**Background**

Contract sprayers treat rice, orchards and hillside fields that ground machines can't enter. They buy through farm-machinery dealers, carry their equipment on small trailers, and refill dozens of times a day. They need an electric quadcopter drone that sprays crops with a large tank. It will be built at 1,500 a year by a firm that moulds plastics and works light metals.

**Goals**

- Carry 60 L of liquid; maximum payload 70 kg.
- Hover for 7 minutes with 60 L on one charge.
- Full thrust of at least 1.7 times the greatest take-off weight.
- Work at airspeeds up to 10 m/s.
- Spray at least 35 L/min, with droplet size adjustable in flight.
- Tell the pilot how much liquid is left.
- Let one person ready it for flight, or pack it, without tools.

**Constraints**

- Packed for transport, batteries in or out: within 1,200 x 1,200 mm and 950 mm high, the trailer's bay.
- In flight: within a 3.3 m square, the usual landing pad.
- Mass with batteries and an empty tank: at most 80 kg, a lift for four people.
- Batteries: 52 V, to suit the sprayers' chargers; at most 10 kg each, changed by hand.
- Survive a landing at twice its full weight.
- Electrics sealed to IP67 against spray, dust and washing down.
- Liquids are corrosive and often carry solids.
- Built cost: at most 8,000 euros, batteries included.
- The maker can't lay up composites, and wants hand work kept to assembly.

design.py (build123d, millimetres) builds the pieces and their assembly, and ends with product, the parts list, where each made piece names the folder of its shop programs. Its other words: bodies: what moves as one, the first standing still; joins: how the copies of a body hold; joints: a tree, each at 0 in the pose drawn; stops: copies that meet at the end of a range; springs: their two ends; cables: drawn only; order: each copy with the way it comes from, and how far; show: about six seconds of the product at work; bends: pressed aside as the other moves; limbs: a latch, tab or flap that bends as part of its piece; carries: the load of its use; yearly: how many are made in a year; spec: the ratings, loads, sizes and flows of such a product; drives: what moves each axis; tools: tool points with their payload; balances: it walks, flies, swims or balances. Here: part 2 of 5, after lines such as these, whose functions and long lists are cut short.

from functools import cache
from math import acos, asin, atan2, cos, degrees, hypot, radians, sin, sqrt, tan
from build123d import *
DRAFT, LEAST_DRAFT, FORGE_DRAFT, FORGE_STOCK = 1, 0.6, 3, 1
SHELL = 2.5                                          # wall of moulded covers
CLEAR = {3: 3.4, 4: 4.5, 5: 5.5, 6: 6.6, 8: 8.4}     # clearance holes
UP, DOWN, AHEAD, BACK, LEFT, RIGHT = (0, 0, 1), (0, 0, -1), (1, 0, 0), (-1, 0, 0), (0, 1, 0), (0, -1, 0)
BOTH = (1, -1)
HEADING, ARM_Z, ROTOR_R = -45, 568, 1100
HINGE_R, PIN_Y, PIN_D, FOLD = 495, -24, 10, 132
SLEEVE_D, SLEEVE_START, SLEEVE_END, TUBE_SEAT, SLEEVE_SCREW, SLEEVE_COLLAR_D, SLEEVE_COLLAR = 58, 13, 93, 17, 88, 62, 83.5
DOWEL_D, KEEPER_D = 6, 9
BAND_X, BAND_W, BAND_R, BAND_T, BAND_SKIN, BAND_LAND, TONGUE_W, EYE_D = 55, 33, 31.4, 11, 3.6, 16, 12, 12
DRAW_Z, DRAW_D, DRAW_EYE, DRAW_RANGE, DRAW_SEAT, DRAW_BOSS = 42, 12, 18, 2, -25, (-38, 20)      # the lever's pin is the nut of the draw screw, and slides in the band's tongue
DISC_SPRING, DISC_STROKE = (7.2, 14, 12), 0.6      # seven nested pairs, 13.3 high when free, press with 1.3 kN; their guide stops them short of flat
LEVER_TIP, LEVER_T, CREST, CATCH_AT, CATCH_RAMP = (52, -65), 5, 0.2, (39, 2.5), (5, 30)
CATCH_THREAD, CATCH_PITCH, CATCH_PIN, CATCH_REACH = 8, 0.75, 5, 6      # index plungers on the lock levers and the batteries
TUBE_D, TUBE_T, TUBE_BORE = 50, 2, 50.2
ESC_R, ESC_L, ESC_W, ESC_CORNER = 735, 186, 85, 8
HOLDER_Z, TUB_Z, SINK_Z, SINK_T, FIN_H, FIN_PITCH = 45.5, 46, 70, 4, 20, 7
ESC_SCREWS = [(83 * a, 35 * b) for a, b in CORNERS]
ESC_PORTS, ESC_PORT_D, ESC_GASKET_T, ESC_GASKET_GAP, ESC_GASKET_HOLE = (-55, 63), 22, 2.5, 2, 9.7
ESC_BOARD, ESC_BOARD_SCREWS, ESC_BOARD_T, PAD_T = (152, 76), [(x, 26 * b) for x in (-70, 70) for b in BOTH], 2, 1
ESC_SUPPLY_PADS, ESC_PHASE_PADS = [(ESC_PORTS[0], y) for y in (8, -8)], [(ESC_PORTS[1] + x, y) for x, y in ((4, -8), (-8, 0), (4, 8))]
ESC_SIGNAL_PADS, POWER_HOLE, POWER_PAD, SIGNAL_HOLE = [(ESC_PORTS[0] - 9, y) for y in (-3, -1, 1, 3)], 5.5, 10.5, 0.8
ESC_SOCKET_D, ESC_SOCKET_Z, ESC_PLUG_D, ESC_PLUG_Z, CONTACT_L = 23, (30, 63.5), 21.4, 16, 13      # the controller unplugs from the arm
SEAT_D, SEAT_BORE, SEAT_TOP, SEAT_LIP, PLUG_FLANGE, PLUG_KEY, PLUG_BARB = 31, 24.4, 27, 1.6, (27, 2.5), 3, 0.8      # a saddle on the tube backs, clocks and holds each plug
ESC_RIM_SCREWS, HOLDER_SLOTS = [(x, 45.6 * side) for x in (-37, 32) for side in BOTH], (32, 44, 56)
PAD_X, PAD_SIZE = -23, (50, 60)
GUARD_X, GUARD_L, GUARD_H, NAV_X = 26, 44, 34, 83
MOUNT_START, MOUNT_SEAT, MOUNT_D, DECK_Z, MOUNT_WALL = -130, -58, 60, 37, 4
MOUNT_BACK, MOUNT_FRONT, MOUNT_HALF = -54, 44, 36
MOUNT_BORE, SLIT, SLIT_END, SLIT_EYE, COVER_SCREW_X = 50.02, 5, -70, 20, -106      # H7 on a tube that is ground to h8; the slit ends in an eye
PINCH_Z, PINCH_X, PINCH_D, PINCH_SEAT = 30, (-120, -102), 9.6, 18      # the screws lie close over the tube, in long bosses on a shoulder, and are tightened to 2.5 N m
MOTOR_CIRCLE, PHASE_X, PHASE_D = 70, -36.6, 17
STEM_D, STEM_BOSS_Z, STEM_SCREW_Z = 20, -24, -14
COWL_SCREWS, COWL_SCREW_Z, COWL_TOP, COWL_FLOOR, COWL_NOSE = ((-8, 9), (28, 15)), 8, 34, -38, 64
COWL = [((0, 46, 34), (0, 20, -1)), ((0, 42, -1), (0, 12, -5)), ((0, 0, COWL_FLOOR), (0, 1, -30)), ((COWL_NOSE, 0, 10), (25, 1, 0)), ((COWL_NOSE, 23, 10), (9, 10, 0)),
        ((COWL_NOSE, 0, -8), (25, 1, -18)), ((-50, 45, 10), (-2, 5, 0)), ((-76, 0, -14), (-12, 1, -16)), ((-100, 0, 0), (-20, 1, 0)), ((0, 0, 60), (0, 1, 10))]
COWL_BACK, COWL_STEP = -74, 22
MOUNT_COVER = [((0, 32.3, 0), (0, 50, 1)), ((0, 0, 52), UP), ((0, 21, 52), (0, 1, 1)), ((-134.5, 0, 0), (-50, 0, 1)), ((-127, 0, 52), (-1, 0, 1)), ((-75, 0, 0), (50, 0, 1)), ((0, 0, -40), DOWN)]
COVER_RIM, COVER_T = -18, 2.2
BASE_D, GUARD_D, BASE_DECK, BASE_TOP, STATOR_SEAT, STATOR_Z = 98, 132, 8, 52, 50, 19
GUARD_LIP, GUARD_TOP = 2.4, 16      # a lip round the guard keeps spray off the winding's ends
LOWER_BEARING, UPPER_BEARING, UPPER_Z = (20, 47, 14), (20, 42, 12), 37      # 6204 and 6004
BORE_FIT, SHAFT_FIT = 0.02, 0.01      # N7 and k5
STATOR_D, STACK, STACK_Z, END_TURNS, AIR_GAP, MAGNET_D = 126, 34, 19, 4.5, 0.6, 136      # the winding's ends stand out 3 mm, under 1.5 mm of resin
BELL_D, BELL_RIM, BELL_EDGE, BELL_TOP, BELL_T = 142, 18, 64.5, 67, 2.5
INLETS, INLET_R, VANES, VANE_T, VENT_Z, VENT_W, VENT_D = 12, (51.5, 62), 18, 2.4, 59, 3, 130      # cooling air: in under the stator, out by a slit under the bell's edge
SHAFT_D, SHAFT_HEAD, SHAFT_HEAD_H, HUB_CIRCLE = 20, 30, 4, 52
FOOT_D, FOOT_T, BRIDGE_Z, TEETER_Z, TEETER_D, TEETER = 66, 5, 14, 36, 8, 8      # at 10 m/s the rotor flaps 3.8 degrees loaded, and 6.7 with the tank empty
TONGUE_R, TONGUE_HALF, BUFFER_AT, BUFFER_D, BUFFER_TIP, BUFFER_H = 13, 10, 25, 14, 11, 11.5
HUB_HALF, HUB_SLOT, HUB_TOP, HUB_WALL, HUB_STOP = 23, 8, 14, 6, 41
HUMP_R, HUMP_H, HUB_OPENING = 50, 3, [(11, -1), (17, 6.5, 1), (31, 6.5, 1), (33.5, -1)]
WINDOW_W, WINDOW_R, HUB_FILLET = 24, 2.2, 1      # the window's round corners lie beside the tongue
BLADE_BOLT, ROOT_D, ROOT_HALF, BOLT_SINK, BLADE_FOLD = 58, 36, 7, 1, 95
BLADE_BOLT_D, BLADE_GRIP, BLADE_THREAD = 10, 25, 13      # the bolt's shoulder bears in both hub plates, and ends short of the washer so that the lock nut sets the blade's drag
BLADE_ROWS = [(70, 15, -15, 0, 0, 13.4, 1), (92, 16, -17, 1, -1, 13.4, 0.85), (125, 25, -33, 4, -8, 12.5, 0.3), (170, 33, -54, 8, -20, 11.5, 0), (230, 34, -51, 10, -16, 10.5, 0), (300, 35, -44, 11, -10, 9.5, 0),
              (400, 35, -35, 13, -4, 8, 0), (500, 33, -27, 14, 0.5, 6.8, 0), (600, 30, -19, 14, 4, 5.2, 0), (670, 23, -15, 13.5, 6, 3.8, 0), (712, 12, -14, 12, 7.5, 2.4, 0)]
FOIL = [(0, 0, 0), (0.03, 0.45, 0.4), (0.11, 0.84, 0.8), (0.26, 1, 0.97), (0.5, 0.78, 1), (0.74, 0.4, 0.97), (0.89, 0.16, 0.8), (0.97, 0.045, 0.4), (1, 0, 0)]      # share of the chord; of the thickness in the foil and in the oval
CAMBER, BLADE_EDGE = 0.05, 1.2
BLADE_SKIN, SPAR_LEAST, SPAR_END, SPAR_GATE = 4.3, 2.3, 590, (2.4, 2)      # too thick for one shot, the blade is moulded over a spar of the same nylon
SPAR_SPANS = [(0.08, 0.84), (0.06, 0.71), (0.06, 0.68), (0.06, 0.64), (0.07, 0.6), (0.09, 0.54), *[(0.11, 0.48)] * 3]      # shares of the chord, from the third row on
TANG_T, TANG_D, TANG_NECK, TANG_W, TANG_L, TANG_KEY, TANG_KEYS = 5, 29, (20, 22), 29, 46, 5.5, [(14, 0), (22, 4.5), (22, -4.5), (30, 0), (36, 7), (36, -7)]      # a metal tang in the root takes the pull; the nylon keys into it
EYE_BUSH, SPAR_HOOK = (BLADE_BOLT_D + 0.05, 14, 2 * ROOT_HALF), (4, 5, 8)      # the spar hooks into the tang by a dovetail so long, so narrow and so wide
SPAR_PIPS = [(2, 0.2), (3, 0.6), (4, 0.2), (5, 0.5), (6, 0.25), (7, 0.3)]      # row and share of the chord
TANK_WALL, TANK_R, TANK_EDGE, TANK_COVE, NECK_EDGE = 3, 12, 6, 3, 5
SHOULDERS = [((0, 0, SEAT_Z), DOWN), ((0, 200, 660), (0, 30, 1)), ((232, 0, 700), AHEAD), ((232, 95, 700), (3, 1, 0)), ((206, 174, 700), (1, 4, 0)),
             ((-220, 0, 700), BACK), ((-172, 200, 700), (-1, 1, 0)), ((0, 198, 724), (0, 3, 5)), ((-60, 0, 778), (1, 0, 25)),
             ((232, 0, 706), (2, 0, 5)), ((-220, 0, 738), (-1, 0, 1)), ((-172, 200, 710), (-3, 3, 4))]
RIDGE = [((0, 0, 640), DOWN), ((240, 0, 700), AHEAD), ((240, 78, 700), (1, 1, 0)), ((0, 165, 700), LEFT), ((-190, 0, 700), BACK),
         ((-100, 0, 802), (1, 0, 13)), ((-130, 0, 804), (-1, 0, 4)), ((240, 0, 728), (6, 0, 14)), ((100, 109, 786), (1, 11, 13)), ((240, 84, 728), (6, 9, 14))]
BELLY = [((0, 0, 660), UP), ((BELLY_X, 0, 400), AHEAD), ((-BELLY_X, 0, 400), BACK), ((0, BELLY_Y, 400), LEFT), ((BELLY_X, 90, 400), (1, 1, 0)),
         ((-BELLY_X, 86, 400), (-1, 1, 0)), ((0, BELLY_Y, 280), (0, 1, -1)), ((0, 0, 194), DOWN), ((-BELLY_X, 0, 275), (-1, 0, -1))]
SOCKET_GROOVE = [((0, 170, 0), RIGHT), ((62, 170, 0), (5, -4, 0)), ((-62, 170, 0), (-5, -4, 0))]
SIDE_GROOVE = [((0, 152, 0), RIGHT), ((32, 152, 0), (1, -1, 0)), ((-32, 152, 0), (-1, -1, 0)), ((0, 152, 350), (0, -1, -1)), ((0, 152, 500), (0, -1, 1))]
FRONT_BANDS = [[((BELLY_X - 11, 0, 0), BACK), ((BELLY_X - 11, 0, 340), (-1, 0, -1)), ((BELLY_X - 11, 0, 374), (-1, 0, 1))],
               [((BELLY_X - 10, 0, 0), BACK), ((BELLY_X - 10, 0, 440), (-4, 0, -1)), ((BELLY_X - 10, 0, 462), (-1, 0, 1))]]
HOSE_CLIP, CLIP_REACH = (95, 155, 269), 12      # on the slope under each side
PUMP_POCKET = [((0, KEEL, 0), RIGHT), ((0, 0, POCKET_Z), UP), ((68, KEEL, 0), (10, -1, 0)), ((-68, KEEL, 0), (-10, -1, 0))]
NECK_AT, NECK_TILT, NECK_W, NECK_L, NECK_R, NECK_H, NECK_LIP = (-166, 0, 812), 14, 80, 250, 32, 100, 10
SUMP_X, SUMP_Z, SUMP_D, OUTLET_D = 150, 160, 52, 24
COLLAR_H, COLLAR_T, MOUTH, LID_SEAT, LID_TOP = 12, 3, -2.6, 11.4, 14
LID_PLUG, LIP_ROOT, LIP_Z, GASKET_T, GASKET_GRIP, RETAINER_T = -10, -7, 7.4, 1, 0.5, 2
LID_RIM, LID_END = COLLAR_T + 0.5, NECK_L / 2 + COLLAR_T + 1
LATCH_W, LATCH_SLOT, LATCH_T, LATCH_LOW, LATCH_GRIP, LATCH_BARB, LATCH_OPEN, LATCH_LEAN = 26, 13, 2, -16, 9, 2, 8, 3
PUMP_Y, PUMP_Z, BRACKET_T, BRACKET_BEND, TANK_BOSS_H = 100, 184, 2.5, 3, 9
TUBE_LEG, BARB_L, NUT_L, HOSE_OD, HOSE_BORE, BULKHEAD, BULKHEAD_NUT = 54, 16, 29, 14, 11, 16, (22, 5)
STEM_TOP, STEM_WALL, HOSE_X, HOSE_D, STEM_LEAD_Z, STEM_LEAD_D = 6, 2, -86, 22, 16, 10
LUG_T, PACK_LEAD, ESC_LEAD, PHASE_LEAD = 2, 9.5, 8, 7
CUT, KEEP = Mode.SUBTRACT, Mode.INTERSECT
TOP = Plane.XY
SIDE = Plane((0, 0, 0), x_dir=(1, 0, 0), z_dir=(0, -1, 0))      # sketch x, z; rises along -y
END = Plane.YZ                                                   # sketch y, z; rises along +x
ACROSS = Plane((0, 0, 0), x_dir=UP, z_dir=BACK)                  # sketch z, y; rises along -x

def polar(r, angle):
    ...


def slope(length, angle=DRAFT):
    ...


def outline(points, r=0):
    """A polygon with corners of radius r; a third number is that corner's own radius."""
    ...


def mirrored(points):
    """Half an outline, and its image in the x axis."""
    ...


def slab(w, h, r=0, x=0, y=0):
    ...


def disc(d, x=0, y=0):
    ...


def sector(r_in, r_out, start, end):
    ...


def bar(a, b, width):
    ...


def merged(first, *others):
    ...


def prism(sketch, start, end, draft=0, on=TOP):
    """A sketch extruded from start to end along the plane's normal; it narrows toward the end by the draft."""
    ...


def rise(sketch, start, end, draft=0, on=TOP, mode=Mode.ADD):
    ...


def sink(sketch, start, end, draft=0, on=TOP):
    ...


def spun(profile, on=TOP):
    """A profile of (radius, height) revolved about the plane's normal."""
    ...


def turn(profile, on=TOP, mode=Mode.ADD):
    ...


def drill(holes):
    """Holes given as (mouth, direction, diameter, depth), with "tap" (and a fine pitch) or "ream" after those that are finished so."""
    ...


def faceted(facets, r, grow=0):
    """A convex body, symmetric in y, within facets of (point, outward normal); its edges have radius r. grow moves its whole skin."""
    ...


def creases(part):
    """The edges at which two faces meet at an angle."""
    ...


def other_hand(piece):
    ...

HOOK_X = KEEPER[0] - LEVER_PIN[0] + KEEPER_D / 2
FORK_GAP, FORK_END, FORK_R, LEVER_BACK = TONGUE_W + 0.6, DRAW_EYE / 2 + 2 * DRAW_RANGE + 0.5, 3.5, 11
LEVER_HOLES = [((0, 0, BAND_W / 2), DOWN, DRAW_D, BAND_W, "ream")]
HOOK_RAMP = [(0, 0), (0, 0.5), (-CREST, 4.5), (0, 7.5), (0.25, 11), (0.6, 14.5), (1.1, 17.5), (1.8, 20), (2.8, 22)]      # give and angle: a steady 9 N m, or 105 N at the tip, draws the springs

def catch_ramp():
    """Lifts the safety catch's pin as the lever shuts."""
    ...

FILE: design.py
def make_lock_lever(raw=False):
    """A draw hook: its ramp pulls the band tight on the keeper's roller, which passes a crest into its seat; the safety catch then drops into the hole."""
    r, (reach, drop) = KEEPER_D / 2, LEVER_TIP
    ramp = [polar(HOOK_X + give, -angle) for give, angle in HOOK_RAMP]
    grip = [(HOOK_X + 7.5, -13.5, 3), (reach + 4.5, -33, 35), (reach, drop, 1.5), (reach + LEVER_T - 0.5, drop - 0.6, 1.5), (reach + LEVER_T + 5, -31.5, 40), (HOOK_X + 12.5, -10, 8)]
    hook = outline([(0, 0), (6, -6), (17, r), (HOOK_X - 1.5, r), (HOOK_X, r - 1.5), *ramp, *grip, (HOOK_X + 12, LEVER_BACK, 9), (12, LEVER_BACK), (0, DRAW_EYE / 2 - 0.1)])
    with BuildPart() as lever:
        for side in BOTH:
            rise(merged(hook, disc(DRAW_EYE)), 0, side * BAND_W / 2, LEAST_DRAFT)
        for side in BOTH:
            sink(disc(DRAW_D - 0.4), side * BAND_W / 2, 0, LEAST_DRAFT)
            sink(disc(CATCH_PIN + 1.3, *CATCH_AT), side * BAND_W / 2, 0, DRAFT)
            sink(disc(5.4, 10.8, 4.2), side * BAND_W / 2, 0, DRAFT)
        sink(slab(5.6, 7, 2.7, CATCH_AT[0] - 0.2, -6.5), -BAND_W / 2, 6, LEAST_DRAFT)
        add(catch_ramp(), mode=CUT)
        if not raw:
            sink(slab(2 * FORK_END + 10, FORK_GAP, FORK_R, -5), -15, 15, on=SIDE)
            drill(LEVER_HOLES)
    return lever.part


DRAW_GUIDE = (6.1, DISC_SPRING[0] - 0.2, DISC_SPRING[2] - DISC_STROKE)
LEVER_PIN_HOLES = [((-DRAW_D / 2, 0, 0), AHEAD, 6, DRAW_D, "tap")]
LEVER_PIN_PROFILE = [(0, -16), (DRAW_D / 2 - 0.53, -16), (DRAW_D / 2 - 0.03, -15.5), (DRAW_D / 2 - 0.03, 15.5), (DRAW_D / 2 - 0.53, 16), (0, 16)]


def make_lever_pin():
    """The draw screw takes up wear: it is turned until the springs are snug with the lever 20 degrees open."""
    with BuildPart() as pin:
        turn(LEVER_PIN_PROFILE)
        drill(LEVER_PIN_HOLES)
    return pin.part


def make_catch_body(thread):
    """z = 0 is the face that its hexagon bears on; the spring is inside."""
    with BuildPart() as body:
        rise(disc(CATCH_THREAD), 0, -thread)
        rise(hexagon(10), 0, 9)
        sink(disc(CATCH_PIN + 0.1), -thread, 9)
    return body.part


def make_catch_pin(thread):
    """Round, so that it works however its body stands; the ramp is on what it catches. It is pulled by the knob."""
    r, tip = CATCH_PIN / 2, -thread - CATCH_REACH
    with BuildPart() as pin:
        turn([(0, tip), (r, tip, 0.5), (r, 9), (5, 9), (5, 13), (8, 16), (8, 20, 1.5), (0, 20)])
    return pin.part


def make_arm_tube():
    """Roll-wrapped carbon tube, supplied ground, cut and drilled."""
    with BuildPart() as tube:
        with BuildSketch(END.offset(HINGE_R + TUBE_SEAT)):
            Circle(TUBE_D / 2)
            Circle(TUBE_D / 2 - TUBE_T, mode=CUT)
        extrude(amount=ROTOR_R + MOUNT_SEAT - HINGE_R - TUBE_SEAT)
        drill([((HINGE_R + SLEEVE_SCREW, 0, TUBE_D / 2), DOWN, 4.2, TUBE_D), ((ROTOR_R + COVER_SCREW_X, TUBE_D / 2, 0), RIGHT, 4.2, TUBE_D),
               *[((ESC_R + x, TUBE_D / 2, 0), RIGHT, ESC_PORT_D, 8) for x in ESC_PORTS], ((ROTOR_R + HOSE_X, 0, -TUBE_D / 2), UP, HOSE_D, 6)])
    return tube.part


# ---------------------------------------------------------------- speed controller
def holder_section(inset):
    r = TUBE_D / 2 + 4 - inset
    shoulder = inset * 0.35
    return merged((disc(2 * r) & slab(2 * r + 2, r + 1, y=-(r + 1) / 2)).face(), outline([(r, 0), (r + 0.4, 19 + shoulder), (ESC_W / 2 - 0.8 - inset * 0.7, 38 + shoulder), (ESC_W / 2 - 0.6 - inset * 0.7, HOLDER_Z + inset),
                                        (-ESC_W / 2 + 0.6 + inset * 0.7, HOLDER_Z + inset), (-ESC_W / 2 + 0.8 + inset * 0.7, 38 + shoulder), (-r - 0.4, 19 + shoulder), (-r, 0)]))


def holder_windows():
    slots = [*[(x, 9) for x in (-52, -37, -22, -7)], *[(x, 4.5) for x in HOLDER_SLOTS]]
    return [prism(slab(w, 8.5, 1.5, x, side * 34.6), 14, 42, DRAFT) for x, w in slots for side in BOTH]


def holder_wells():
    return [prism(disc(9, x, y), 10, HOLDER_Z - 3, DRAFT) for x, y in ESC_SCREWS]


def make_esc_holder():
    """A strap round the tube whose slotted shoulders carry the controller."""
    with BuildPart() as holder:
        skin = prism(holder_section(0), -ESC_L, ESC_L, on=END) & prism(slab(ESC_L, 2 * ESC_W), HOLDER_Z, -30, DRAFT)
        add(skin)
        rib = outline(mirrored([(6, 28), (20, 39.4, 8), (38, ESC_W / 2 - 1.3)]))
        with Locations([(x, 0) for x in range(HOLDER_SLOTS[0] - 6, HOLDER_SLOTS[-1] + 7, 12)]):
            add(prism(rib, -5, 5, on=ACROSS) & prism(slab(3.8, ESC_W), 38, 5, LEAST_DRAFT))
        sink(holder_section(4), -ESC_L, ESC_L, on=END)
        for x, y in ESC_SCREWS:
            add(prism(disc(12.8, x, y), 15, HOLDER_Z, DRAFT) & skin)
            sink(disc(CLEAR[4], x, y), HOLDER_Z - 4, HOLDER_Z)
        add(holder_windows() + holder_wells(), mode=CUT)
    return holder.part


RIM_EAR_Z = SINK_Z - 6


def make_esc_tub():
    """Goes over the finished board; its end plates sit on the tube, and its collars are potted round the sockets."""
    with BuildPart() as tub:
        rise(slab(ESC_L, ESC_W, ESC_CORNER), SINK_Z - ESC_GASKET_GAP, TUB_Z, DRAFT)
        sink(slab(ESC_L - 2 * SHELL, ESC_W - 2 * SHELL, ESC_CORNER - SHELL), SINK_Z - ESC_GASKET_GAP, TUB_Z + SHELL, DRAFT)
        plate = outline([(24.8, 9), (25.1, 20.6), (36, 36.2), (36.2, TUB_Z), (-36.2, TUB_Z), (-36, 36.2), (-25.1, 20.6), (-24.8, 9)])
        for end in BOTH:
            add(prism(plate, -ESC_L, ESC_L, on=END) & prism(slab(2.8, ESC_W, x=end * (ESC_L / 2 - 2.2)), TUB_Z, 8, LEAST_DRAFT))
        for x in ESC_PORTS:
            rise(disc(ESC_PORT_D + 6, x), TUB_Z, ESC_SOCKET_Z[0] + 1, DRAFT)
            sink(disc(ESC_SOCKET_D, x), TUB_Z + SHELL, ESC_SOCKET_Z[0], LEAST_DRAFT)
        sink(disc(TUBE_D), -ESC_L, ESC_L, on=END)
        for x, y in ESC_SCREWS:
            rise(disc(10.4, x, y), TUB_Z + 1, SINK_Z, DRAFT)
            rise(bar((x, y), (x, y * 1.17), 9.4), TUB_Z + 1, SINK_Z - ESC_GASKET_GAP - 0.3, DRAFT)
            sink(disc(CLEAR[4] + 0.5, x, y), SINK_Z, TUB_Z, LEAST_DRAFT)
        for x, y in ESC_RIM_SCREWS:
            rise(bar((x, y * 0.92), (x, y), 7.6), SINK_Z - ESC_GASKET_GAP, RIM_EAR_Z, DRAFT)
            rise(disc(7.4, x, y), SINK_Z - ESC_GASKET_GAP, RIM_EAR_Z, DRAFT)
            rise((disc(7.4, x, y) - slab(ESC_L, ESC_W + 0.6)).face(), SINK_Z - ESC_GASKET_GAP, SINK_Z, 2)
            sink(disc(CLEAR[3] + 0.2, x, y), SINK_Z, RIM_EAR_Z, LEAST_DRAFT)
    return tub.part


def esc_gasket_outline():
    return slab(ESC_L, ESC_W, ESC_CORNER), outline(mirrored([(ESC_L / 2 - 3.5, 28, 2), (76, 28, 3), (76, ESC_W / 2 - 3.5, 2), (-76, ESC_W / 2 - 3.5, 2), (-76, 28, 3), (3.5 - ESC_L / 2, 28, 2)]))


SINK_HOLES = [*[((x, y, 0), UP, 4, 6.5, "tap") for x, y in ESC_SCREWS], *[((x, y, -PAD_T), UP, 3, 7, "blind") for x, y in ESC_BOARD_SCREWS],
              *[((x, y, 0), UP, 3, 6.5, "tap") for x, y in ESC_RIM_SCREWS]]


def solder_reliefs():
    """2 mm clear of the bare pads all round, and 2.3 over the pins."""
    r = POWER_PAD / 2 + 2.2
    return [slab(2 * r + 5, 2 * (ESC_SUPPLY_PADS[0][1] + r), 5, ESC_PORTS[0] - 2.5), Face(outline(ESC_PHASE_PADS).outer_wire().offset_2d(r))]


def make_esc_heat_sink(raw=False):
    """z = 0 is the face on the tub; the capacitors on the board's back stand in the hollow guard."""
    guard = lambda t: outline(mirrored([(0, ESC_W / 2 - 0.8 - t), (GUARD_H - 14 - t / 2, ESC_W / 2 - 1.4 - t), (GUARD_H - t, ESC_W / 2 - 14 - t / 2)]))
    fin = outline(mirrored([(0, ESC_W / 2 - 1), (SINK_T + FIN_H - 7, ESC_W / 2 - 1.6), (SINK_T + FIN_H, ESC_W / 2 - 8)]))
    short = outline(mirrored([(0, 29), (SINK_T + FIN_H, 28)]))
    with BuildPart() as heat_sink:
        rise(slab(ESC_L, ESC_W, ESC_CORNER), 0, SINK_T, 2)
        for flanks, places in ((short, [-84, -77]), (fin, [*range(-70, 1, FIN_PITCH), *range(56, 71, FIN_PITCH)])):
            blade = prism(flanks, -5, 5, on=ACROSS) & prism(slab(2.7, ESC_W + 2), SINK_T - 1, SINK_T + FIN_H + 1, 1.3)
            with Locations([(x, 0) for x in places]):
                add(blade)
        add(prism(guard(0), -ESC_L, ESC_L, on=ACROSS) & prism(slab(GUARD_L, ESC_W + 9, x=GUARD_X), 1, GUARD_H + 1, 5))
        add(prism(guard(4), -ESC_L, ESC_L, on=ACROSS) & prism(slab(GUARD_L - 6, ESC_W + 9, x=GUARD_X), 0, GUARD_H, 5), mode=CUT)
        for x, y in ESC_SCREWS:
            rise(disc(9.5, x, y), 1, 6.5, 3)
        for x, y in ESC_RIM_SCREWS:
            side = y / abs(y)
            ear = outline([(x - 27, side * 40), (x - 4, y + side * 4.6, 6), (x + 6, y + side * 4.6, 5), (x + 14, side * 40)]) if x > 0 else disc(8.4, x, y)
            rise(ear, 0, 6.5, 4)
        for x, y in ESC_BOARD_SCREWS:
            rise(disc(6.6, x, y), 0, -PAD_T, 3)
            rise(disc(6.4, x, y), SINK_T - 1, 11.5, 2)
            sink(disc(2.4, x, y), -PAD_T, 6, 2)
        sink(disc(5, NAV_X), 0, SINK_T, 2)
        rise(slab(*(v + 4 for v in PAD_SIZE), 2, PAD_X), 0, -0.4, 5)      # a rim that keeps the thermal pad
        sink(slab(*(v + 0.3 for v in PAD_SIZE), x=PAD_X), -0.4, 0, 5)
        for relief in solder_reliefs():
            sink(relief, -PAD_T, 2.3, 5)
        if not raw:
            drill(SINK_HOLES)
    return heat_sink.part


def make_board(size, thickness, screws, *leads):
    with BuildPart() as board:
        with BuildSketch():
            RectangleRounded(*size, 2)
            for places, d in ((screws, 3.2), *leads):
                with Locations(places):
                    Circle(d / 2, mode=CUT)
        extrude(amount=thickness)
    return board.part


def make_esc_board():
    return make_board(ESC_BOARD, ESC_BOARD_T, ESC_BOARD_SCREWS, (ESC_SUPPLY_PADS + ESC_PHASE_PADS, POWER_HOLE), (ESC_SIGNAL_PADS, SIGNAL_HOLE))


def make_esc_gasket():
    outer, inner = esc_gasket_outline()
    with BuildPart() as gasket:
        rise(outer, 0, ESC_GASKET_T)
        sink(inner, 0, ESC_GASKET_T)
        for x, y in ESC_SCREWS:
            sink(disc(ESC_GASKET_HOLE, x, y), 0, ESC_GASKET_T)
    return gasket.part


ESC_FACE, PLUG_FACE = SINK_Z - PAD_T - ESC_BOARD_T, SEAT_TOP + PLUG_FLANGE[1]


def make_esc_socket(port, poles, posts, pins=()):
    """Stands on its posts, which are soldered into the bare board; a keyway takes the plug one way only."""
    low, high = ESC_SOCKET_Z
    r = ESC_SOCKET_D / 2
    with BuildPart() as socket:
        turn([(0, low), (r - 0.8, low), (r - 0.3, low + 1), (r - 0.1, TUB_Z + SHELL), (r - 0.1, high - 3), (r + 2, high - 3), (r + 2, high), (0, high)])
        for x, y in posts:
            rise(disc(7.5, x - port, y), high, ESC_FACE)
            rise(disc(POWER_HOLE - 0.2, x - port, y), ESC_FACE, SINK_Z)
        for x, y in pins:
            rise(disc(SIGNAL_HOLE - 0.2, x - port, y), high, SINK_Z)
        drill([((x, y, low), UP, d, CONTACT_L) for x, y, d in poles])
        sink(slab(2, 2.4, 0, 9.7), low, low + 4)
    return socket.part


def contact_tip(d):
    return [(d / 2, PLUG_FACE + CONTACT_L - 1.5), (d / 2 - 1.5, PLUG_FACE + CONTACT_L), (0, PLUG_FACE + CONTACT_L)]


def make_esc_plug(poles, loaded=True):
    """Its flange bears on the seat and its barbs catch under the seat's lip, so that the controller's screws draw it home; it clamps its leads."""
    r, tip, lip = ESC_PLUG_D / 2, ESC_PORT_D / 2 + PLUG_BARB, SEAT_TOP - SEAT_LIP
    with BuildPart() as plug:
        rise(disc(ESC_PLUG_D), ESC_PLUG_Z, SEAT_TOP)
        rise(disc(PLUG_FLANGE[0]), SEAT_TOP, PLUG_FACE)
        rise(slab(4, PLUG_KEY, x=r + 0.5), SEAT_TOP, lip)
        add(spun([(0, lip - 2.2), (r - 0.1, lip - 2.2), (tip, lip - 0.2), (tip, lip), (0, lip)]) & prism(slab(10, SEAT_D), 0, SEAT_TOP))
        rise(slab(1.6, 2, 0, 9.7), PLUG_FACE, PLUG_FACE + 3.5)
        for x, y, d in poles:
            if loaded:
                turn([(0, PLUG_FACE), (d / 2, PLUG_FACE), *contact_tip(d)], Plane((x, y, 0)))
            else:
                drill([((x, y, PLUG_FACE), DOWN, d, PLUG_FACE - ESC_PLUG_Z), ((x, y, PLUG_FACE), DOWN, d + 0.8, 3)])
    return plug.part


def make_phase_contact():
    """Crimped on a motor lead; it passes the motor's cable way, and clicks into the plug afterwards."""
    r = PHASE_LEAD / 2
    with BuildPart() as contact:
        turn([(0, ESC_PLUG_Z), (r, ESC_PLUG_Z), (r, PLUG_FACE - 3), (r + 0.35, PLUG_FACE - 3), (r, PLUG_FACE - 0.5), *contact_tip(PHASE_LEAD)])
    return contact.part

def make_plug_seat():
    """Bonded round a port of the tube."""
    with BuildPart() as seat:
        rise(disc(SEAT_D), SEAT_TOP, 18, DRAFT)
        sink(disc(SEAT_BORE), SEAT_TOP - SEAT_LIP, 18, -DRAFT)
        sink(merged(disc(ESC_PORT_D), slab(4, PLUG_KEY + 0.4, 0.6, ESC_PLUG_D / 2 + 0.9)), SEAT_TOP, 18, -DRAFT)
        sink(disc(TUBE_D), -SEAT_D, SEAT_D, on=END)
    return seat.part


def make_thermal_pad():
    with BuildPart() as pad:
        rise(slab(*PAD_SIZE, x=PAD_X), 0, PAD_T + 0.2)
    return pad.part


def make_navigation_lamp():
    with BuildPart() as lamp:
        rise(slab(15, 56, 4), 0, FIN_H - 1, 4)
        fillet(lamp.edges().group_by(Axis.Z)[-1], 2)
    return lamp.part


# ---------------------------------------------------------------- motor mount and its covers
MOTOR_SCREWS = [polar(MOTOR_CIRCLE / 2, 45 + 90 * k) for k in range(4)]
MOUNT_HOLES = [((0, 0, STEM_BOSS_Z), UP, STEM_D, DECK_Z - STEM_BOSS_Z - 9, "ream"),
               *[((x, -PINCH_SEAT - 1, PINCH_Z), LEFT, CLEAR[5], 2 * PINCH_SEAT + 2) for x in PINCH_X],
               *[((COVER_SCREW_X, side * MOUNT_D / 2, 0), (0, -side, 0), 4, 5.2, "tap") for side in BOTH],
               *[((x, side * MOUNT_HALF, COWL_SCREW_Z), (0, -side, 0), 4, MOUNT_WALL + 0.8, "tap") for x, _ in COWL_SCREWS for side in BOTH],
               ((0, 15, STEM_SCREW_Z), RIGHT, CLEAR[4], 30), ((0, MOUNT_HALF, STEM_LEAD_Z), RIGHT, STEM_LEAD_D, MOUNT_HALF - 5)]


def mount_core():
    return spun([(0, MOUNT_START), (MOUNT_BORE / 2 + 0.8, MOUNT_START), (MOUNT_BORE / 2 - 0.25, MOUNT_START + 1.05), (MOUNT_BORE / 2 - 0.99, MOUNT_SEAT), (22.6, MOUNT_SEAT), (22.4, MOUNT_BACK + 5), (0, MOUNT_BACK + 5)], END)


def pinch_cores(side):
    return [prism(disc(CLEAR[5] - 0.3, x, PINCH_Z), -side * (MOUNT_HALF + 1), 0, LEAST_DRAFT, SIDE) for x in PINCH_X]


def make_motor_mount(raw=False):
    """A slit clamp on the tube, and a deck with a skirt under the motor; the boss under the deck takes a nozzle stem."""
    length, middle = MOUNT_FRONT - MOUNT_BACK, (MOUNT_FRONT + MOUNT_BACK) / 2
    with BuildPart() as mount:
        rise(disc(MOUNT_D), MOUNT_START, MOUNT_BACK + 5, on=END)
        r, low, middle_x = PINCH_D / 2, 6, sum(PINCH_X) / 2
        shoulder = outline(mirrored([(low, MOUNT_D / 2 - 1), (PINCH_Z - 6.4, PINCH_SEAT + 5.5, 4), (PINCH_Z - 6.3, PINCH_SEAT, 2), (PINCH_Z - 0.5, PINCH_SEAT - 0.1)]))
        add(prism(shoulder, 0, -MOUNT_START + 1, on=ACROSS) & prism(slab(2 * (middle_x - MOUNT_START) - 0.4, MOUNT_D + 4, x=middle_x), low, PINCH_Z, DRAFT))
        for x in PINCH_X:
            boss = merged(disc(PINCH_D, x, PINCH_Z), outline([(x + r, PINCH_Z), (x + r + 0.1, PINCH_Z - 3), (x - r - 0.1, PINCH_Z - 3), (x - r, PINCH_Z)]))
            add(prism(boss, -20, 20, on=SIDE) & prism(slab(20, 2 * PINCH_SEAT - 0.1, x=x), PINCH_Z - 3, PINCH_Z + r + 1, DRAFT))
        rise(slab(length, 2 * MOUNT_HALF, 10, middle), 0, DECK_Z, DRAFT)
        sink(slab(length - 2 * MOUNT_WALL + 1, 2 * (MOUNT_HALF - MOUNT_WALL) + 1, 7, middle), -MOUNT_D / 2 - 1, DECK_Z - MOUNT_WALL, DRAFT)
        sink(merged(slab(2 * (SLIT_END - MOUNT_START), SLIT + 0.6, 0, MOUNT_START), disc(SLIT_EYE, SLIT_END)), DECK_Z, 20, DRAFT)
        add([mount_core(), *pinch_cores(1), *pinch_cores(-1)], mode=CUT)
        turn([(0, DECK_Z - 1), (23, DECK_Z - 1), (22.6, DECK_Z - 13), (14.6, DECK_Z - 13), (14, STEM_BOSS_Z), (0, STEM_BOSS_Z)])
        turn([(0, DECK_Z), (19, DECK_Z), (18.6, DECK_Z - 9), (STEM_D / 2 - 0.2, DECK_Z - 9), (STEM_D / 2 - 0.8, STEM_BOSS_Z), (0, STEM_BOSS_Z)], mode=CUT)
        for x, y in MOTOR_SCREWS:
            sink(disc(CLEAR[6] + 0.3, x, y), DECK_Z, DECK_Z - MOUNT_WALL, 2)
        sink(disc(PHASE_D + 0.3, PHASE_X), DECK_Z, DECK_Z - MOUNT_WALL, 2)
        sink(disc(HOSE_D + 0.6, HOSE_X), -MOUNT_D / 2, -20, DRAFT)
        if not raw:
            sink(disc(MOUNT_BORE), MOUNT_START, MOUNT_SEAT, on=END)
            drill(MOUNT_HOLES)
    return mount.part


COVER_HOLES = [((COVER_SCREW_X, side * 32.4, 0), (0, -side, 0), CLEAR[4], 2.6) for side in BOTH]


def cover_arches():
    arch = lambda r: merged(disc(2 * r), outline([(r, 0), (r + 0.5, COVER_RIM - 1), (-r - 0.5, COVER_RIM - 1), (-r, 0)]))
    return [prism(arch(TUBE_D / 2 + 0.4), MOUNT_START - 8, MOUNT_START + 2, on=END), prism(arch(MOUNT_D / 2 + 0.2), -84, -70, on=END)]


def make_mount_cover(raw=False):
    """A hood over the pinch screws."""
    with BuildPart() as cover:
        add(faceted(MOUNT_COVER, 5))
        add(faceted(MOUNT_COVER, 5, -COVER_T), mode=CUT)
        split(bisect_by=TOP.offset(COVER_RIM), keep=Keep.TOP)
        add(cover_arches(), mode=CUT)
        if not raw:
            drill(COVER_HOLES)
    return cover.part


def cowl_wells():
    return [prism(disc(d + 1, x, COWL_SCREW_Z), -50, -MOUNT_HALF - SHELL, 2, SIDE) for x, d in COWL_SCREWS]


def cowl_openings():
    rim = outline([(COWL_BACK, -60), (COWL_BACK, COWL_STEP), (MOUNT_BACK - 3, COWL_STEP), (MOUNT_BACK + 2, COWL_TOP), (90, COWL_TOP), (90, 80), (-130, 80), (-130, -60)])
    return [prism(rim, -60, 1, DRAFT, SIDE), prism(disc(MOUNT_D + 1), COWL_BACK - 5, MOUNT_BACK + 6, on=END), prism(disc(STEM_D + 8), COWL_FLOOR - 5, COWL_FLOOR + 6)]


def make_cowl_left():
    with BuildPart() as cowl:
        skin = faceted(COWL, 6)
        add(skin)
        add(faceted(COWL, 6, -SHELL), mode=CUT)
        for x, d in COWL_SCREWS:
            add(prism(disc(d + 5.5, x, COWL_SCREW_Z), -50, -MOUNT_HALF + 0.02, 2, SIDE) & faceted(COWL, 6, -1))
            sink(disc(CLEAR[4], x, COWL_SCREW_Z), -MOUNT_HALF + 1, -MOUNT_HALF - 4, on=SIDE)
        split(bisect_by=Plane.XZ, keep=Keep.BOTTOM)
        add(cowl_openings() + cowl_wells(), mode=CUT)
    return cowl.part


def make_cowl_right():
    return other_hand(make_cowl_left())


# ---------------------------------------------------------------- rotor motor
BASE_LIP = UPPER_Z + UPPER_BEARING[2] + 0.3
BASE_HOLES = [((x, y, 0), UP, 6, BASE_DECK + 4, "tap") for x, y in MOTOR_SCREWS]


def base_inlets():
    return [prism(sector(*INLET_R, -11, 11), BASE_DECK + 4, BASE_DECK - 1, 3).rotate(Axis.Z, (k + 0.5) * 360 / INLETS) for k in range(INLETS)]


def make_motor_base(raw=False):
    """Both bearings go in from below with retaining compound, and the mount's deck shuts the lower one in against its shoulder; the stator is bonded round the tower."""
    stock, lean = (0.4, 0.5) if raw else (0, 0)
    low, high, lip = (LOWER_BEARING[1] - BORE_FIT) / 2 - stock, (UPPER_BEARING[1] - BORE_FIT) / 2 - stock, BASE_LIP
    foot = -stock
    mouth = [(low, foot)] if raw else [(low, 0.5), (low + 0.5, 0)]
    with BuildPart() as base:
        turn([*mouth, (27.3, foot), (27.7, BASE_DECK), (BASE_D / 2 - 3.5, BASE_DECK), (BASE_D / 2 - 3.1, foot), (BASE_D / 2 - 0.3, foot), (BASE_D / 2, BASE_DECK),
              (GUARD_D / 2 + stock, BASE_DECK + 1), (GUARD_D / 2 - 0.15 + stock, GUARD_TOP), (GUARD_D / 2 - GUARD_LIP, GUARD_TOP), (GUARD_D / 2 - GUARD_LIP - 0.4, BASE_DECK + 4),
              (27.6, BASE_DECK + 4), (27.4, STATOR_Z + stock), (STATOR_SEAT / 2 - 0.03 + stock + lean * 0.8, STATOR_Z + stock),
              (STATOR_SEAT / 2 - 0.03 + stock, BASE_TOP), (18.3, BASE_TOP), (18.4, lip - stock), (high - lean * 0.8, lip - stock), (high, LOWER_BEARING[2] - stock), (low - lean / 2, LOWER_BEARING[2] - stock)])
        for x, y in MOTOR_SCREWS:
            rise(disc(12.5, x, y), BASE_DECK, foot, 1.5)
            sink(disc(4.6, x, y), foot, BASE_DECK + 4, 1.5)
        sink(disc(PHASE_D + 0.3, PHASE_X), BASE_DECK, BASE_DECK + 4, 2)
        add(base_inlets(), mode=CUT)
        if not raw:
            drill(BASE_HOLES)
    return base.part


HUB_SCREWS = [polar(HUB_CIRCLE / 2, 45 + 90 * k) for k in range(4)]
BELL_BOSS = BELL_TOP - 9
BELL_HOLES = [((x, y, BELL_TOP), DOWN, 6, BELL_TOP - BELL_BOSS, "tap") for x, y in HUB_SCREWS]
MAGNET_TOP = STACK_Z + STACK + 1


def make_motor_bell(raw=False):
    """The vanes under its top are a radial fan, about 7 L/s through the winding in hover; they carry the skirt across the slit."""
    stock, lean = (0.4, 0.48) if raw else (0, 0)
    rim, seat, hub = BELL_RIM - stock, MAGNET_D / 2 + 0.03 - stock, UPPER_Z + UPPER_BEARING[2] - stock
    with BuildPart() as bell:
        turn([(SHAFT_D / 2 - 0.01 - stock, hub), (13.4, hub), (13.8, BELL_TOP - 4), (33, BELL_TOP - 4), (MAGNET_D / 2 - 2.2, BELL_EDGE - BELL_T), (MAGNET_D / 2 - 2, MAGNET_TOP - stock),
              (seat - lean, MAGNET_TOP - stock), (seat, rim), (BELL_D / 2 + stock + lean, rim), (BELL_D / 2 + stock, BELL_EDGE - 1.5), (BELL_D / 2 - 1.5, BELL_EDGE),
              (34, BELL_TOP - 0.6), (33.4 - stock, BELL_TOP + stock), (SHAFT_D / 2 - 0.01 - stock - lean, BELL_TOP + stock)])
        for x, y in HUB_SCREWS:
            rise(disc(11.5, x, y), BELL_TOP - 3, BELL_BOSS, 2)
            sink(disc(4.6, x, y), BELL_BOSS, BELL_TOP + stock, 2)
        low = MAGNET_TOP + END_TURNS + 0.2
        vane = outline([(33.5, BELL_TOP - 3), (34, MAGNET_TOP - 4), (41.4, MAGNET_TOP - 4), (41.7, low), (61.3, low), (61.5, MAGNET_TOP + 0.2), (MAGNET_D / 2 - 1, MAGNET_TOP + 0.2), (MAGNET_D / 2 - 1, BELL_EDGE - 1)])
        with PolarLocations(0, VANES):
            add(prism(vane, -VANE_T, VANE_T, on=SIDE) & prism(slab(2 * BELL_D, VANE_T), BELL_TOP, MAGNET_TOP - 5, DRAFT))
        if not raw:
            sink(disc(BELL_D + 2) - disc(VENT_D), VENT_Z, VENT_Z + VENT_W)
            drill(BELL_HOLES)
    return bell.part


SHAFT_END, SHAFT_THREAD = 0.5, 16
SHAFT_PROFILE = [(0, BELL_TOP + SHAFT_HEAD_H), (SHAFT_HEAD / 2 - 0.6, BELL_TOP + SHAFT_HEAD_H), (SHAFT_HEAD / 2 - 0.03, BELL_TOP + SHAFT_HEAD_H - 0.6), (SHAFT_HEAD / 2 - 0.03, BELL_TOP),
                 ((SHAFT_D + SHAFT_FIT) / 2, BELL_TOP), ((SHAFT_D + SHAFT_FIT) / 2, SHAFT_END + 0.6), (SHAFT_D / 2 - 0.6, SHAFT_END), (0, SHAFT_END)]


def make_motor_shaft():
    """Its head carries the thrust from the bell and centres the pedestal."""
    with BuildPart() as shaft:
        turn(SHAFT_PROFILE)
        turn([(0, SHAFT_END), (4, SHAFT_END), (4, SHAFT_END + SHAFT_THREAD), (3.4, SHAFT_END + SHAFT_THREAD), (3.4, SHAFT_END + SHAFT_THREAD + 4), (0, SHAFT_END + SHAFT_THREAD + 5.2)], mode=CUT)
    return shaft.part


def make_ring(bore, outside, height):
    with BuildPart() as ring:
        with BuildSketch():
            Circle(outside / 2)
            Circle(bore / 2, mode=CUT)
        extrude(amount=height)
    return ring.part


SPACER = (SHAFT_D + 0.2, 26, UPPER_Z - LOWER_BEARING[2])


def make_bearing_spacer():
    return make_ring(*SPACER)


def make_stator():
    """Wound and potted 36-slot stack on a spoked carrier, which lets the air through five windows; the leads end in the resin that fills the sixth. z = 0 is the carrier's foot."""
    low, high = STACK_Z - STATOR_Z, STACK_Z - STATOR_Z + STACK
    with BuildPart() as stator:
        turn([(STATOR_SEAT / 2, 0), (29, 0), (29, 14), (43, 14), (43, low), (44.3, low), (44.3, low - END_TURNS, 1.4), (60, low - END_TURNS, 1.4), (60, low), (STATOR_D / 2, low), (STATOR_D / 2, high), (60, high),
              (60, high + END_TURNS, 1.4), (44.3, high + END_TURNS, 1.4), (44.3, high), (43, high), (43, 19), (29, 19), (29, 30), (STATOR_SEAT / 2, 30)])
        with PolarLocations(0, 36):
            sink(slab(5, 2, x=STATOR_D / 2 + 1.5), low, high)
        with PolarLocations(0, 5, 240, 300):
            sink(sector(30, 42, -22, 22), 14, 19)
    return stator.part


def make_magnet_ring():
    with BuildPart() as ring:
        add(make_ring(STATOR_D + 2 * AIR_GAP, MAGNET_D, STACK + 2))
        with PolarLocations(0, 42):
            sink(slab(5, 1.5, x=STATOR_D / 2 + AIR_GAP), 0, STACK + 2)
    return ring.part


# ---------------------------------------------------------------- propeller
PEDESTAL_HOLES = [((0, TONGUE_HALF + 0.5, TEETER_Z), RIGHT, TEETER_D + 0.02, 2 * TONGUE_HALF + 1, "ream"), ((0, 0, TEETER_Z + TONGUE_R), DOWN, 5, 4.5, "tap")]


def tongue(inset):
    r = TONGUE_R - inset
    flanks = merged(disc(2 * r, 0, TEETER_Z), outline([(r, TEETER_Z), (r + slope(TEETER_Z), 0), (-r - slope(TEETER_Z), 0), (-r, TEETER_Z)]))
    return prism(flanks, -20, 20, on=SIDE) & prism(slab(40, 2 * (TONGUE_HALF + 0.3 - inset)), 0, TEETER_Z + TONGUE_R + 1, LEAST_DRAFT)


def make_hub_pedestal(raw=False):
    """The teeter bolt slides in and is held by a set screw, so that the hub comes off and frees the pedestal's screws."""
    with BuildPart() as pedestal:
        rise(outline(mirrored([(FOOT_D / 2, 11, 4), (22, 26, 6), (-22, 26, 6), (-FOOT_D / 2, 11, 4)])), 0, FOOT_T, 2)
        rise(disc(38), 0, 8.5, 2)
        rise(slab(FOOT_D - 1, 21.6, 7), 0, BRIDGE_Z, 1.5)
        add(tongue(0))
        add(tongue(4), mode=CUT)
        sink(slab(FOOT_D - 9, 13.4, 4), 0, BRIDGE_Z - 4, 2)
        sink(disc(SHAFT_HEAD + 0.3), 0, SHAFT_HEAD_H + 0.5, 1.5)
        for x, y in HUB_SCREWS:
            sink(disc(CLEAR[6] + 0.3, x, y), 0, FOOT_T, 2)
        if not raw:
            drill(PEDESTAL_HOLES)
    return pedestal.part


WINDOW_HALF = (TONGUE_R + HUB_TOP * sin(radians(TEETER + DRAFT))) / cos(radians(TEETER + DRAFT))      # its edge meets the tongue's flank at the end of the teeter
HUB_INSIDE, HUB_STOP_LEAN = HUB_HALF - HUB_WALL + 1, 0.4      # the walls' inner faces; their slanted ends stop the folded blades
HUB_HOLES = [((end * BLADE_BOLT, 0, HUB_SLOT), UP, BLADE_BOLT_D + 0.02, HUB_TOP - HUB_SLOT, "ream") for end in BOTH]


def hub_wall(side, stock=0, over=0):
    """The plan of a side wall, with stock on its milled faces, and drawn on over the plate's edge."""
    inner, outer = HUB_INSIDE - stock, HUB_HALF + over
    end = lambda y: HUB_STOP + stock + (y - HUB_HALF) * HUB_STOP_LEAN
    return outline([(end(outer), side * outer), (end(inner), side * inner, HUB_FILLET), (-end(inner), side * inner, HUB_FILLET), (-end(outer), side * outer)])


def hub_window(stock=0):
    return slab(2 * (WINDOW_HALF - stock), WINDOW_W - 2 * stock, WINDOW_R + stock)


def hub_pocket(sketch):
    """Sunk by the die into the outer face; it has no sharp corner to fold a lap."""
    pocket = prism(sketch, HUB_TOP, HUB_TOP - 3, 5)
    return pocket.fillet(HUB_FILLET, pocket.edges().group_by(Axis.Z)[0])


@cache
def hub_forging():
    """The dies part at the plate's inner face."""
    plan = outline(mirrored([(BLADE_BOLT + 23, 21, 18), (HUB_STOP + 4, HUB_HALF), (-HUB_STOP - 4, HUB_HALF), (-BLADE_BOLT - 23, 21, 18)]))
    kidney = sector(11, 17, -30, 30)
    with BuildPart() as forging:
        for face in (HUB_TOP, HUB_SLOT - FORGE_STOCK):
            rise(plan, HUB_SLOT, face, 4)
        for side in BOTH:
            rise(hub_wall(side, FORGE_STOCK + 0.7), HUB_SLOT, -FORGE_STOCK, 4)
            hump = (disc(2 * HUMP_R, 0, HUB_TOP + HUMP_H - HUMP_R) & slab(2 * HUMP_R, 8, y=HUB_TOP + 3.5)).face()
            add(prism(hump, -30, 30, on=SIDE) & prism(slab(2 * HUMP_R, 3.4, y=side * (HUB_HALF - 2.2)), HUB_TOP - 1, HUB_TOP + HUMP_H + 1, 4))
        for face in (HUB_TOP, HUB_SLOT - FORGE_STOCK):
            sink(hub_window(FORGE_STOCK + 0.6), HUB_SLOT, face, -5)
        for end in BOTH:
            sink(outline([(end * x, *rest) for x, *rest in HUB_OPENING]), -30, 30, on=SIDE)
            add(hub_pocket(disc(BUFFER_TIP + 2.5, end * BUFFER_AT)), mode=CUT)
            sink(disc(17, end * BLADE_BOLT), HUB_TOP, HUB_TOP - BOLT_SINK, 5)
            with Locations(Pos(end * BLADE_BOLT, 0)):
                with PolarLocations(0, 4, 45):
                    add(hub_pocket(kidney.fillet_2d(2, kidney.vertices())), mode=CUT)
            for side in BOTH:
                add(hub_pocket(slab(20, 5, 2, end * 27, side * 16)), mode=CUT)
    return forging.part


def hub_room():
    """What is milled from between and beyond the walls."""
    with BuildPart(mode=Mode.PRIVATE) as room:
        rise(slab(200, 2 * HUB_HALF + 8), -FORGE_STOCK - 1, HUB_SLOT)
        for side in BOTH:
            sink(hub_wall(side, over=4), -FORGE_STOCK - 1, HUB_SLOT)
        fillet(room.edges().group_by(Axis.Z)[-1], HUB_FILLET)
    return room.part


def make_hub_plate():
    """Two of these, face to face, hold the teeter bushes and both blades, whose whole pull they carry; z = 0 is the split."""
    with BuildPart() as plate:
        add(hub_forging())
        sink(slab(200, 60), 0, -FORGE_STOCK - 1)
        add(hub_room(), mode=CUT)
        sink(hub_window(), HUB_SLOT, HUB_TOP)
        sink(disc(TEETER_D + 2), -30, 30, on=SIDE)
        drill(HUB_HOLES)
    return plate.part


def make_teeter_buffer():
    with BuildPart() as buffer:
        Cone(BUFFER_D / 2, BUFFER_TIP / 2, BUFFER_H, align=(Align.CENTER, Align.CENTER, Align.MIN))
    return buffer.part


BUSH_SHOULDER_D, BUSH_SHOULDER_L, BUSH_NECK_L = 13, 7.8, 6.8
TEETER_GRIP = 50


def make_teeter_bush():
    """Its shoulder lies between the pedestal's tongue and the hub's wall."""
    with BuildPart() as bush:
        turn([(TEETER_D / 2 + 0.03, 0), (BUSH_SHOULDER_D / 2, 0), (BUSH_SHOULDER_D / 2, BUSH_SHOULDER_L), (TEETER_D / 2 + 1, BUSH_SHOULDER_L), (TEETER_D / 2 + 1, BUSH_SHOULDER_L + BUSH_NECK_L),
              (TEETER_D / 2 + 0.03, BUSH_SHOULDER_L + BUSH_NECK_L)])
    return bush.part


def camber_line(row, t):
    radius, lead, trail, lead_z, trail_z, *_ = row
    arch = CAMBER * min(lead - trail, 3 * max(lead - trail - 30, 0))
    return Vector(radius - BLADE_BOLT, lead + (trail - lead) * t, lead_z + (trail_z - lead_z) * t + 4 * arch * t * (1 - t))


def foil(row, span=(0, 1), thickness=None, land=BLADE_EDGE):
    """A cambered section over a span of the chord, with a land at both edges."""
    half = lambda thin, oval: (land + ((thickness or row[5]) - land) * (thin + (oval - thin) * row[6])) / 2
    faces = [[camber_line(row, span[0] + (span[1] - span[0]) * t) + Vector(0, 0, side * half(thin, oval)) for t, thin, oval in FOIL] for side in BOTH]
    upper, lower = (Edge.make_spline(points, parameters=[t for t, *_ in FOIL]) for points in faces)
    return Wire([upper, Edge.make_line(faces[0][-1], faces[1][-1]), lower, Edge.make_line(faces[1][0], faces[0][0])])


def blade_loft():
    return Solid.make_loft([foil(row) for row in BLADE_ROWS])


def spar_loft():
    """It starts flat, at the tang's end."""
    start = foil((BLADE_BOLT + TANG_L, TANG_W / 2 - 0.2, 0.2 - TANG_W / 2, 0, 0, TANG_T - 0.6, 1), land=0.6 * TANG_T)
    depths = [max(row[5] - 2 * BLADE_SKIN, SPAR_LEAST) for row in BLADE_ROWS[2:]]
    return Solid.make_loft([start, *(foil(row, span, depth, 0.7 * depth) for row, span, depth in zip(BLADE_ROWS[2:], SPAR_SPANS, depths))]).split(END.offset(SPAR_END - BLADE_BOLT), Keep.BOTTOM)


def blade_eye():
    r = ROOT_D / 2
    return spun([(0, -ROOT_HALF), (r - 0.15, -ROOT_HALF), (r, 0), (r - 0.15, ROOT_HALF), (0, ROOT_HALF)])


def spar_hook():
    length, neck, head = SPAR_HOOK
    return outline(mirrored([(TANG_L, neck / 2), (TANG_L - length, head / 2)]))


TANG_HOLES = [((0, 0, TANG_T / 2), DOWN, EYE_BUSH[1], TANG_T, "ream")]


def make_blade_tang(raw=False):
    """Its eye takes the blade's pull, which the nylon in its holes hands over."""
    with BuildPart() as tang:
        with BuildSketch():
            Circle(TANG_D / 2)
            Polygon(*mirrored([(TANG_L, TANG_W / 2), (TANG_NECK[0], TANG_NECK[1] / 2), (0, TANG_NECK[1] / 2)]), align=None)
            fillet(vertices().filter_by_position(Axis.X, 1, TANG_D / 2), 12)
            add(spar_hook(), mode=CUT)
            with Locations(TANG_KEYS):
                Circle(TANG_KEY / 2, mode=CUT)
            with Locations((TANG_L - SPAR_HOOK[0], 0)):      # room for the vestige of the spar's gate
                Circle(2, mode=CUT)
        extrude(amount=TANG_T / 2, both=True)
        if not raw:
            drill(TANG_HOLES)
    return tang.part


@cache
def whole_blade():
    """About its bolt, along +x, leading edge toward +y: 56 x 27 inch."""
    return blade_loft() + blade_eye() - prism(disc(EYE_BUSH[0]), -ROOT_HALF, ROOT_HALF)


@cache
def spar_stock():
    """Its pips centre it in the second mould, and end flush with the blade's faces."""
    pip = spun([(0, -8), (1.5, -8), (2, 0), (1.5, 8), (0, 8)])
    return spar_loft() + prism(spar_hook(), -TANG_T / 2, TANG_T / 2) + [pip.moved(Pos(camber_line(BLADE_ROWS[row], share))) for row, share in SPAR_PIPS]


@cache
def make_spar_ccw():
    with BuildPart() as spar:
        add(spar_stock())
        add(blade_loft(), mode=KEEP)
    return spar.part


def blade_root():
    """The tang with its bush, and the vestige of the spar's gate, as they go into the mould."""
    return make_blade_tang() + [make_ring(*EYE_BUSH).moved(Pos(0, 0, -ROOT_HALF)), prism(slab(1, SPAR_GATE[0] + 0.2, x=TANG_L - SPAR_HOOK[0]), -SPAR_GATE[1] / 2 - 0.1, SPAR_GATE[1] / 2 + 0.1)]


@cache
def make_blade_ccw():
    with BuildPart() as blade:
        add(whole_blade())
        add(spar_stock() + blade_root(), mode=CUT)
    return blade.part


def make_spar_cw():
    return other_hand(make_spar_ccw())


def make_blade_cw():
    return other_hand(make_blade_ccw())


# ---------------------------------------------------------------- tank
NECK = Plane(NECK_AT, x_dir=(cos(radians(NECK_TILT)), 0, sin(radians(NECK_TILT))), z_dir=(-sin(radians(NECK_TILT)), 0, cos(radians(NECK_TILT))))
TANK_HOLES = [((SUMP_X, 0, SUMP_Z), UP, OUTLET_D, TANK_WALL)]


def oblong(grow):
    """The filler neck's outline, so much larger all round."""
    return slab(NECK_W + 2 * grow, NECK_L + 2 * grow, NECK_R + grow)


def hollows(facets, grow, sides=BOTH):
    """What presses a groove or pocket into the tank's sides."""
    core = Solid.make_box(800, 800, 1200, Plane((-400, -400, -100)))
    for point, normal in facets:
        core = core.split(Plane(Vector(point) - Vector(normal).normalized() * TANK_R, z_dir=normal), Keep.BOTTOM)
    tool = core.offset_3d([], TANK_R + grow, kind=Kind.ARC)
    return [tool if side > 0 else tool.mirror(Plane.XZ) for side in sides]


@cache
def tank_body(wall=0):
    """The tank's skin, or with a wall the room inside it."""
    with BuildPart() as belly:
        add(faceted(BELLY, TANK_R, -wall))
        for tools in (*(hollows(band, wall, (1,)) for band in FRONT_BANDS), hollows(SIDE_GROOVE, wall), hollows(PUMP_POCKET, wall)):
            add(tools, mode=CUT)
            fillet(creases(belly.part), TANK_EDGE - wall)
        turn([(0, SUMP_Z + wall), (SUMP_D / 2 - wall, SUMP_Z + wall, 8 - wall), (SUMP_D / 2 + 4 - wall, 215), (0, 215)], Plane((SUMP_X, 0, 0)))
        fillet(creases(belly.part), TANK_COVE + wall)
    with BuildPart() as neck:
        rise(oblong(-wall), -NECK_H, -wall)
        fillet(neck.edges().group_by(Axis.Z)[-1], NECK_EDGE - wall)
    with BuildPart() as body:
        add(faceted(SHOULDERS, TANK_R, -wall))
        add(hollows(SOCKET_GROOVE, wall), mode=CUT)
        fillet(creases(body.part), TANK_EDGE - wall)
        for lump in (faceted(RIDGE, TANK_R, -wall), neck.part.moved(Location(NECK)), belly.part):
            add(lump)
            fillet(creases(body.part), TANK_COVE + wall)
    return body.part


def make_tank():
    with BuildPart() as tank:
        add(tank_body())
        add(tank_body(TANK_WALL), mode=CUT)
        sink(oblong(-NECK_LIP), -TANK_WALL - 2, 1, on=NECK)
        drill(TANK_HOLES)
    return tank.part

def make_filler_collar():
    """Welded round the neck; z = 0 is the neck's top. Its mouth is flared for the lid's lip, and a barb at each end takes a catch."""
    barb = outline([(LID_END - 2, -COLLAR_H), (LID_END + LATCH_BARB, -COLLAR_H), (LID_END + LATCH_BARB - 0.1, 1 - COLLAR_H), (LID_END - 2, 0)])
    with BuildPart() as collar:
        rise(oblong(COLLAR_T + 0.7), -COLLAR_H, COLLAR_T, DRAFT)
        with PolarLocations(0, 2):
            add(prism(barb, -LATCH_W, LATCH_W, on=END) & prism(slab(LATCH_SLOT - 3, 2 * NECK_L), -COLLAR_H, 0, 2))
        sink(oblong(0.7), -COLLAR_H, 0, DRAFT)
        rise(oblong(0.4), COLLAR_T, LID_SEAT, DRAFT)
        sink(oblong(MOUTH), LID_SEAT, COLLAR_T, DRAFT)
        sink(oblong(MOUTH + 1.2), LID_SEAT, LID_SEAT - 2.4, 30)
        sink(oblong(-NECK_LIP), 0, COLLAR_T, DRAFT)
    return collar.part


def latch_face(z):
    return LID_END + slope(LID_RIM - z, LATCH_LEAN)


def make_filler_lid():
    """A loop at each end snaps over the collar's barb; its ledge is pulled out with 10 N, and lifts the lid."""
    hook = -COLLAR_H - 0.2
    loop = outline([(LID_END - 2, LID_RIM), (LID_END, LID_RIM), (latch_face(LATCH_LOW), LATCH_LOW), (LID_END + LATCH_GRIP, LATCH_LOW), (LID_END + LATCH_GRIP - 0.2, hook - 1),
                    (latch_face(hook) + LATCH_T, hook - 0.6), (latch_face(LID_SEAT) + LATCH_T, LID_SEAT), (LID_END - 2, LID_SEAT + 1.5)])
    with BuildPart() as lid:
        rise(oblong(COLLAR_T + 1), LID_RIM, LID_TOP + 1, 2)
        chamfer(lid.edges().group_by(Axis.Z)[-1], 1.5)
        with PolarLocations(0, 2):
            add((prism(loop, -LATCH_W, LATCH_W, on=END) & prism(slab(LATCH_W, 2 * NECK_L), LATCH_LOW, LID_TOP, DRAFT)) - prism(slab(LATCH_SLOT + 1, 2 * NECK_L), LID_TOP, hook, DRAFT))
        sink(oblong(0.9), LID_RIM, LID_SEAT, 2)
        rise(oblong(LIP_ROOT), LID_SEAT, LIP_Z + GASKET_T, DRAFT)
        rise(oblong(LID_PLUG + 0.1), LIP_Z + GASKET_T, LIP_Z, DRAFT)
        rise(oblong(LID_PLUG - 4.2), LIP_Z, LIP_Z - 1.5, 3)      # locates the retainer for welding
        sink(oblong(LID_PLUG - 5.8), LIP_Z - 1.5, LIP_Z, 3)
        sink(oblong(-10.5), LID_TOP + 1, LID_SEAT - 1, 20)
        rise(slab(12, NECK_L - 80, 5), LID_SEAT - 1, LID_TOP + 1, 5)
        sink(slab(6, NECK_L - 86, 2.5), LIP_Z, LID_TOP - 2, 5)
        sink(disc(6, 0, NECK_L / 2 - 28), LIP_Z, LID_SEAT)
    return lid.part


def make_lid_gasket():
    """A wiper lip, 5 mm of it free to fold either way in the collar's mouth: it slides with about 20 N."""
    with BuildPart() as gasket:
        rise(oblong(MOUTH + GASKET_GRIP), 0, GASKET_T)
        sink(oblong(LID_PLUG), 0, GASKET_T)
    return gasket.part


def make_gasket_retainer():
    """Welded under the lid's plug, so that the gasket comes out with the lid."""
    with BuildPart() as retainer:
        rise(oblong(LIP_ROOT), 0, -RETAINER_T, 3)
        sink(oblong(LID_PLUG - 4), 0, -RETAINER_T, 2)
    return retainer.part


def make_hose_clip():
    """The hose lies along x, and snaps in along z."""
    with BuildPart() as clip:
        rise(disc(16), 0, CLIP_REACH - HOSE_OD / 2 - 1)
        rise(disc(HOSE_OD + 4.2, 0, CLIP_REACH), -4, 4, on=END)
        sink(merged(disc(HOSE_OD + 0.2, 0, CLIP_REACH), slab(11, 12, 0, 0, CLIP_REACH + 6)), -5, 5, on=END)
    return clip.part


def make_vent():
    with BuildPart() as vent:
        turn([(0, -5), (3.6, -5), (3.6, -3), (3, -3), (3, 0), (7, 0), (7, 3, 1), (0, 3)])
    return vent.part


def make_filter_basket():
    with BuildPart() as basket:
        rise(oblong(-2.9), COLLAR_T, COLLAR_T + 1)
        rise(oblong(-NECK_LIP - 1), COLLAR_T, -45, 3)
        sink(oblong(-NECK_LIP - 1.6), COLLAR_T + 1, -44.4, 3)
    return basket.part


def make_outlet_tee():
    """Spin-welded into the sump, with a strainer inside and a hose nut to each pump."""
    with BuildPart() as tee:
        turn([(0, 22), (10, 22), (OUTLET_D / 2, TANK_WALL), (OUTLET_D / 2, 0), (17, 0), (17, -8), (10, -8), (10, -31), (0, -31)])
        turn([(0, -48), (10, -48), (10, -37), (8.5, -37), (8.5, 37), (10, 37), (10, 48), (0, 48)], Plane((0, 0, -31), z_dir=LEFT))
        drill([((0, 0, 22), DOWN, 14, 53), ((0, -48, -31), LEFT, HOSE_BORE, 96)])
    return tee.part


def make_tank_boss():
    with BuildPart() as boss:
        turn([(0, 0), (11, 0), (11, -3), (8, -3), (8, -TANK_BOSS_H), (2.5, -TANK_BOSS_H), (2.5, -0.8), (0, -0.8)])
    return boss.part
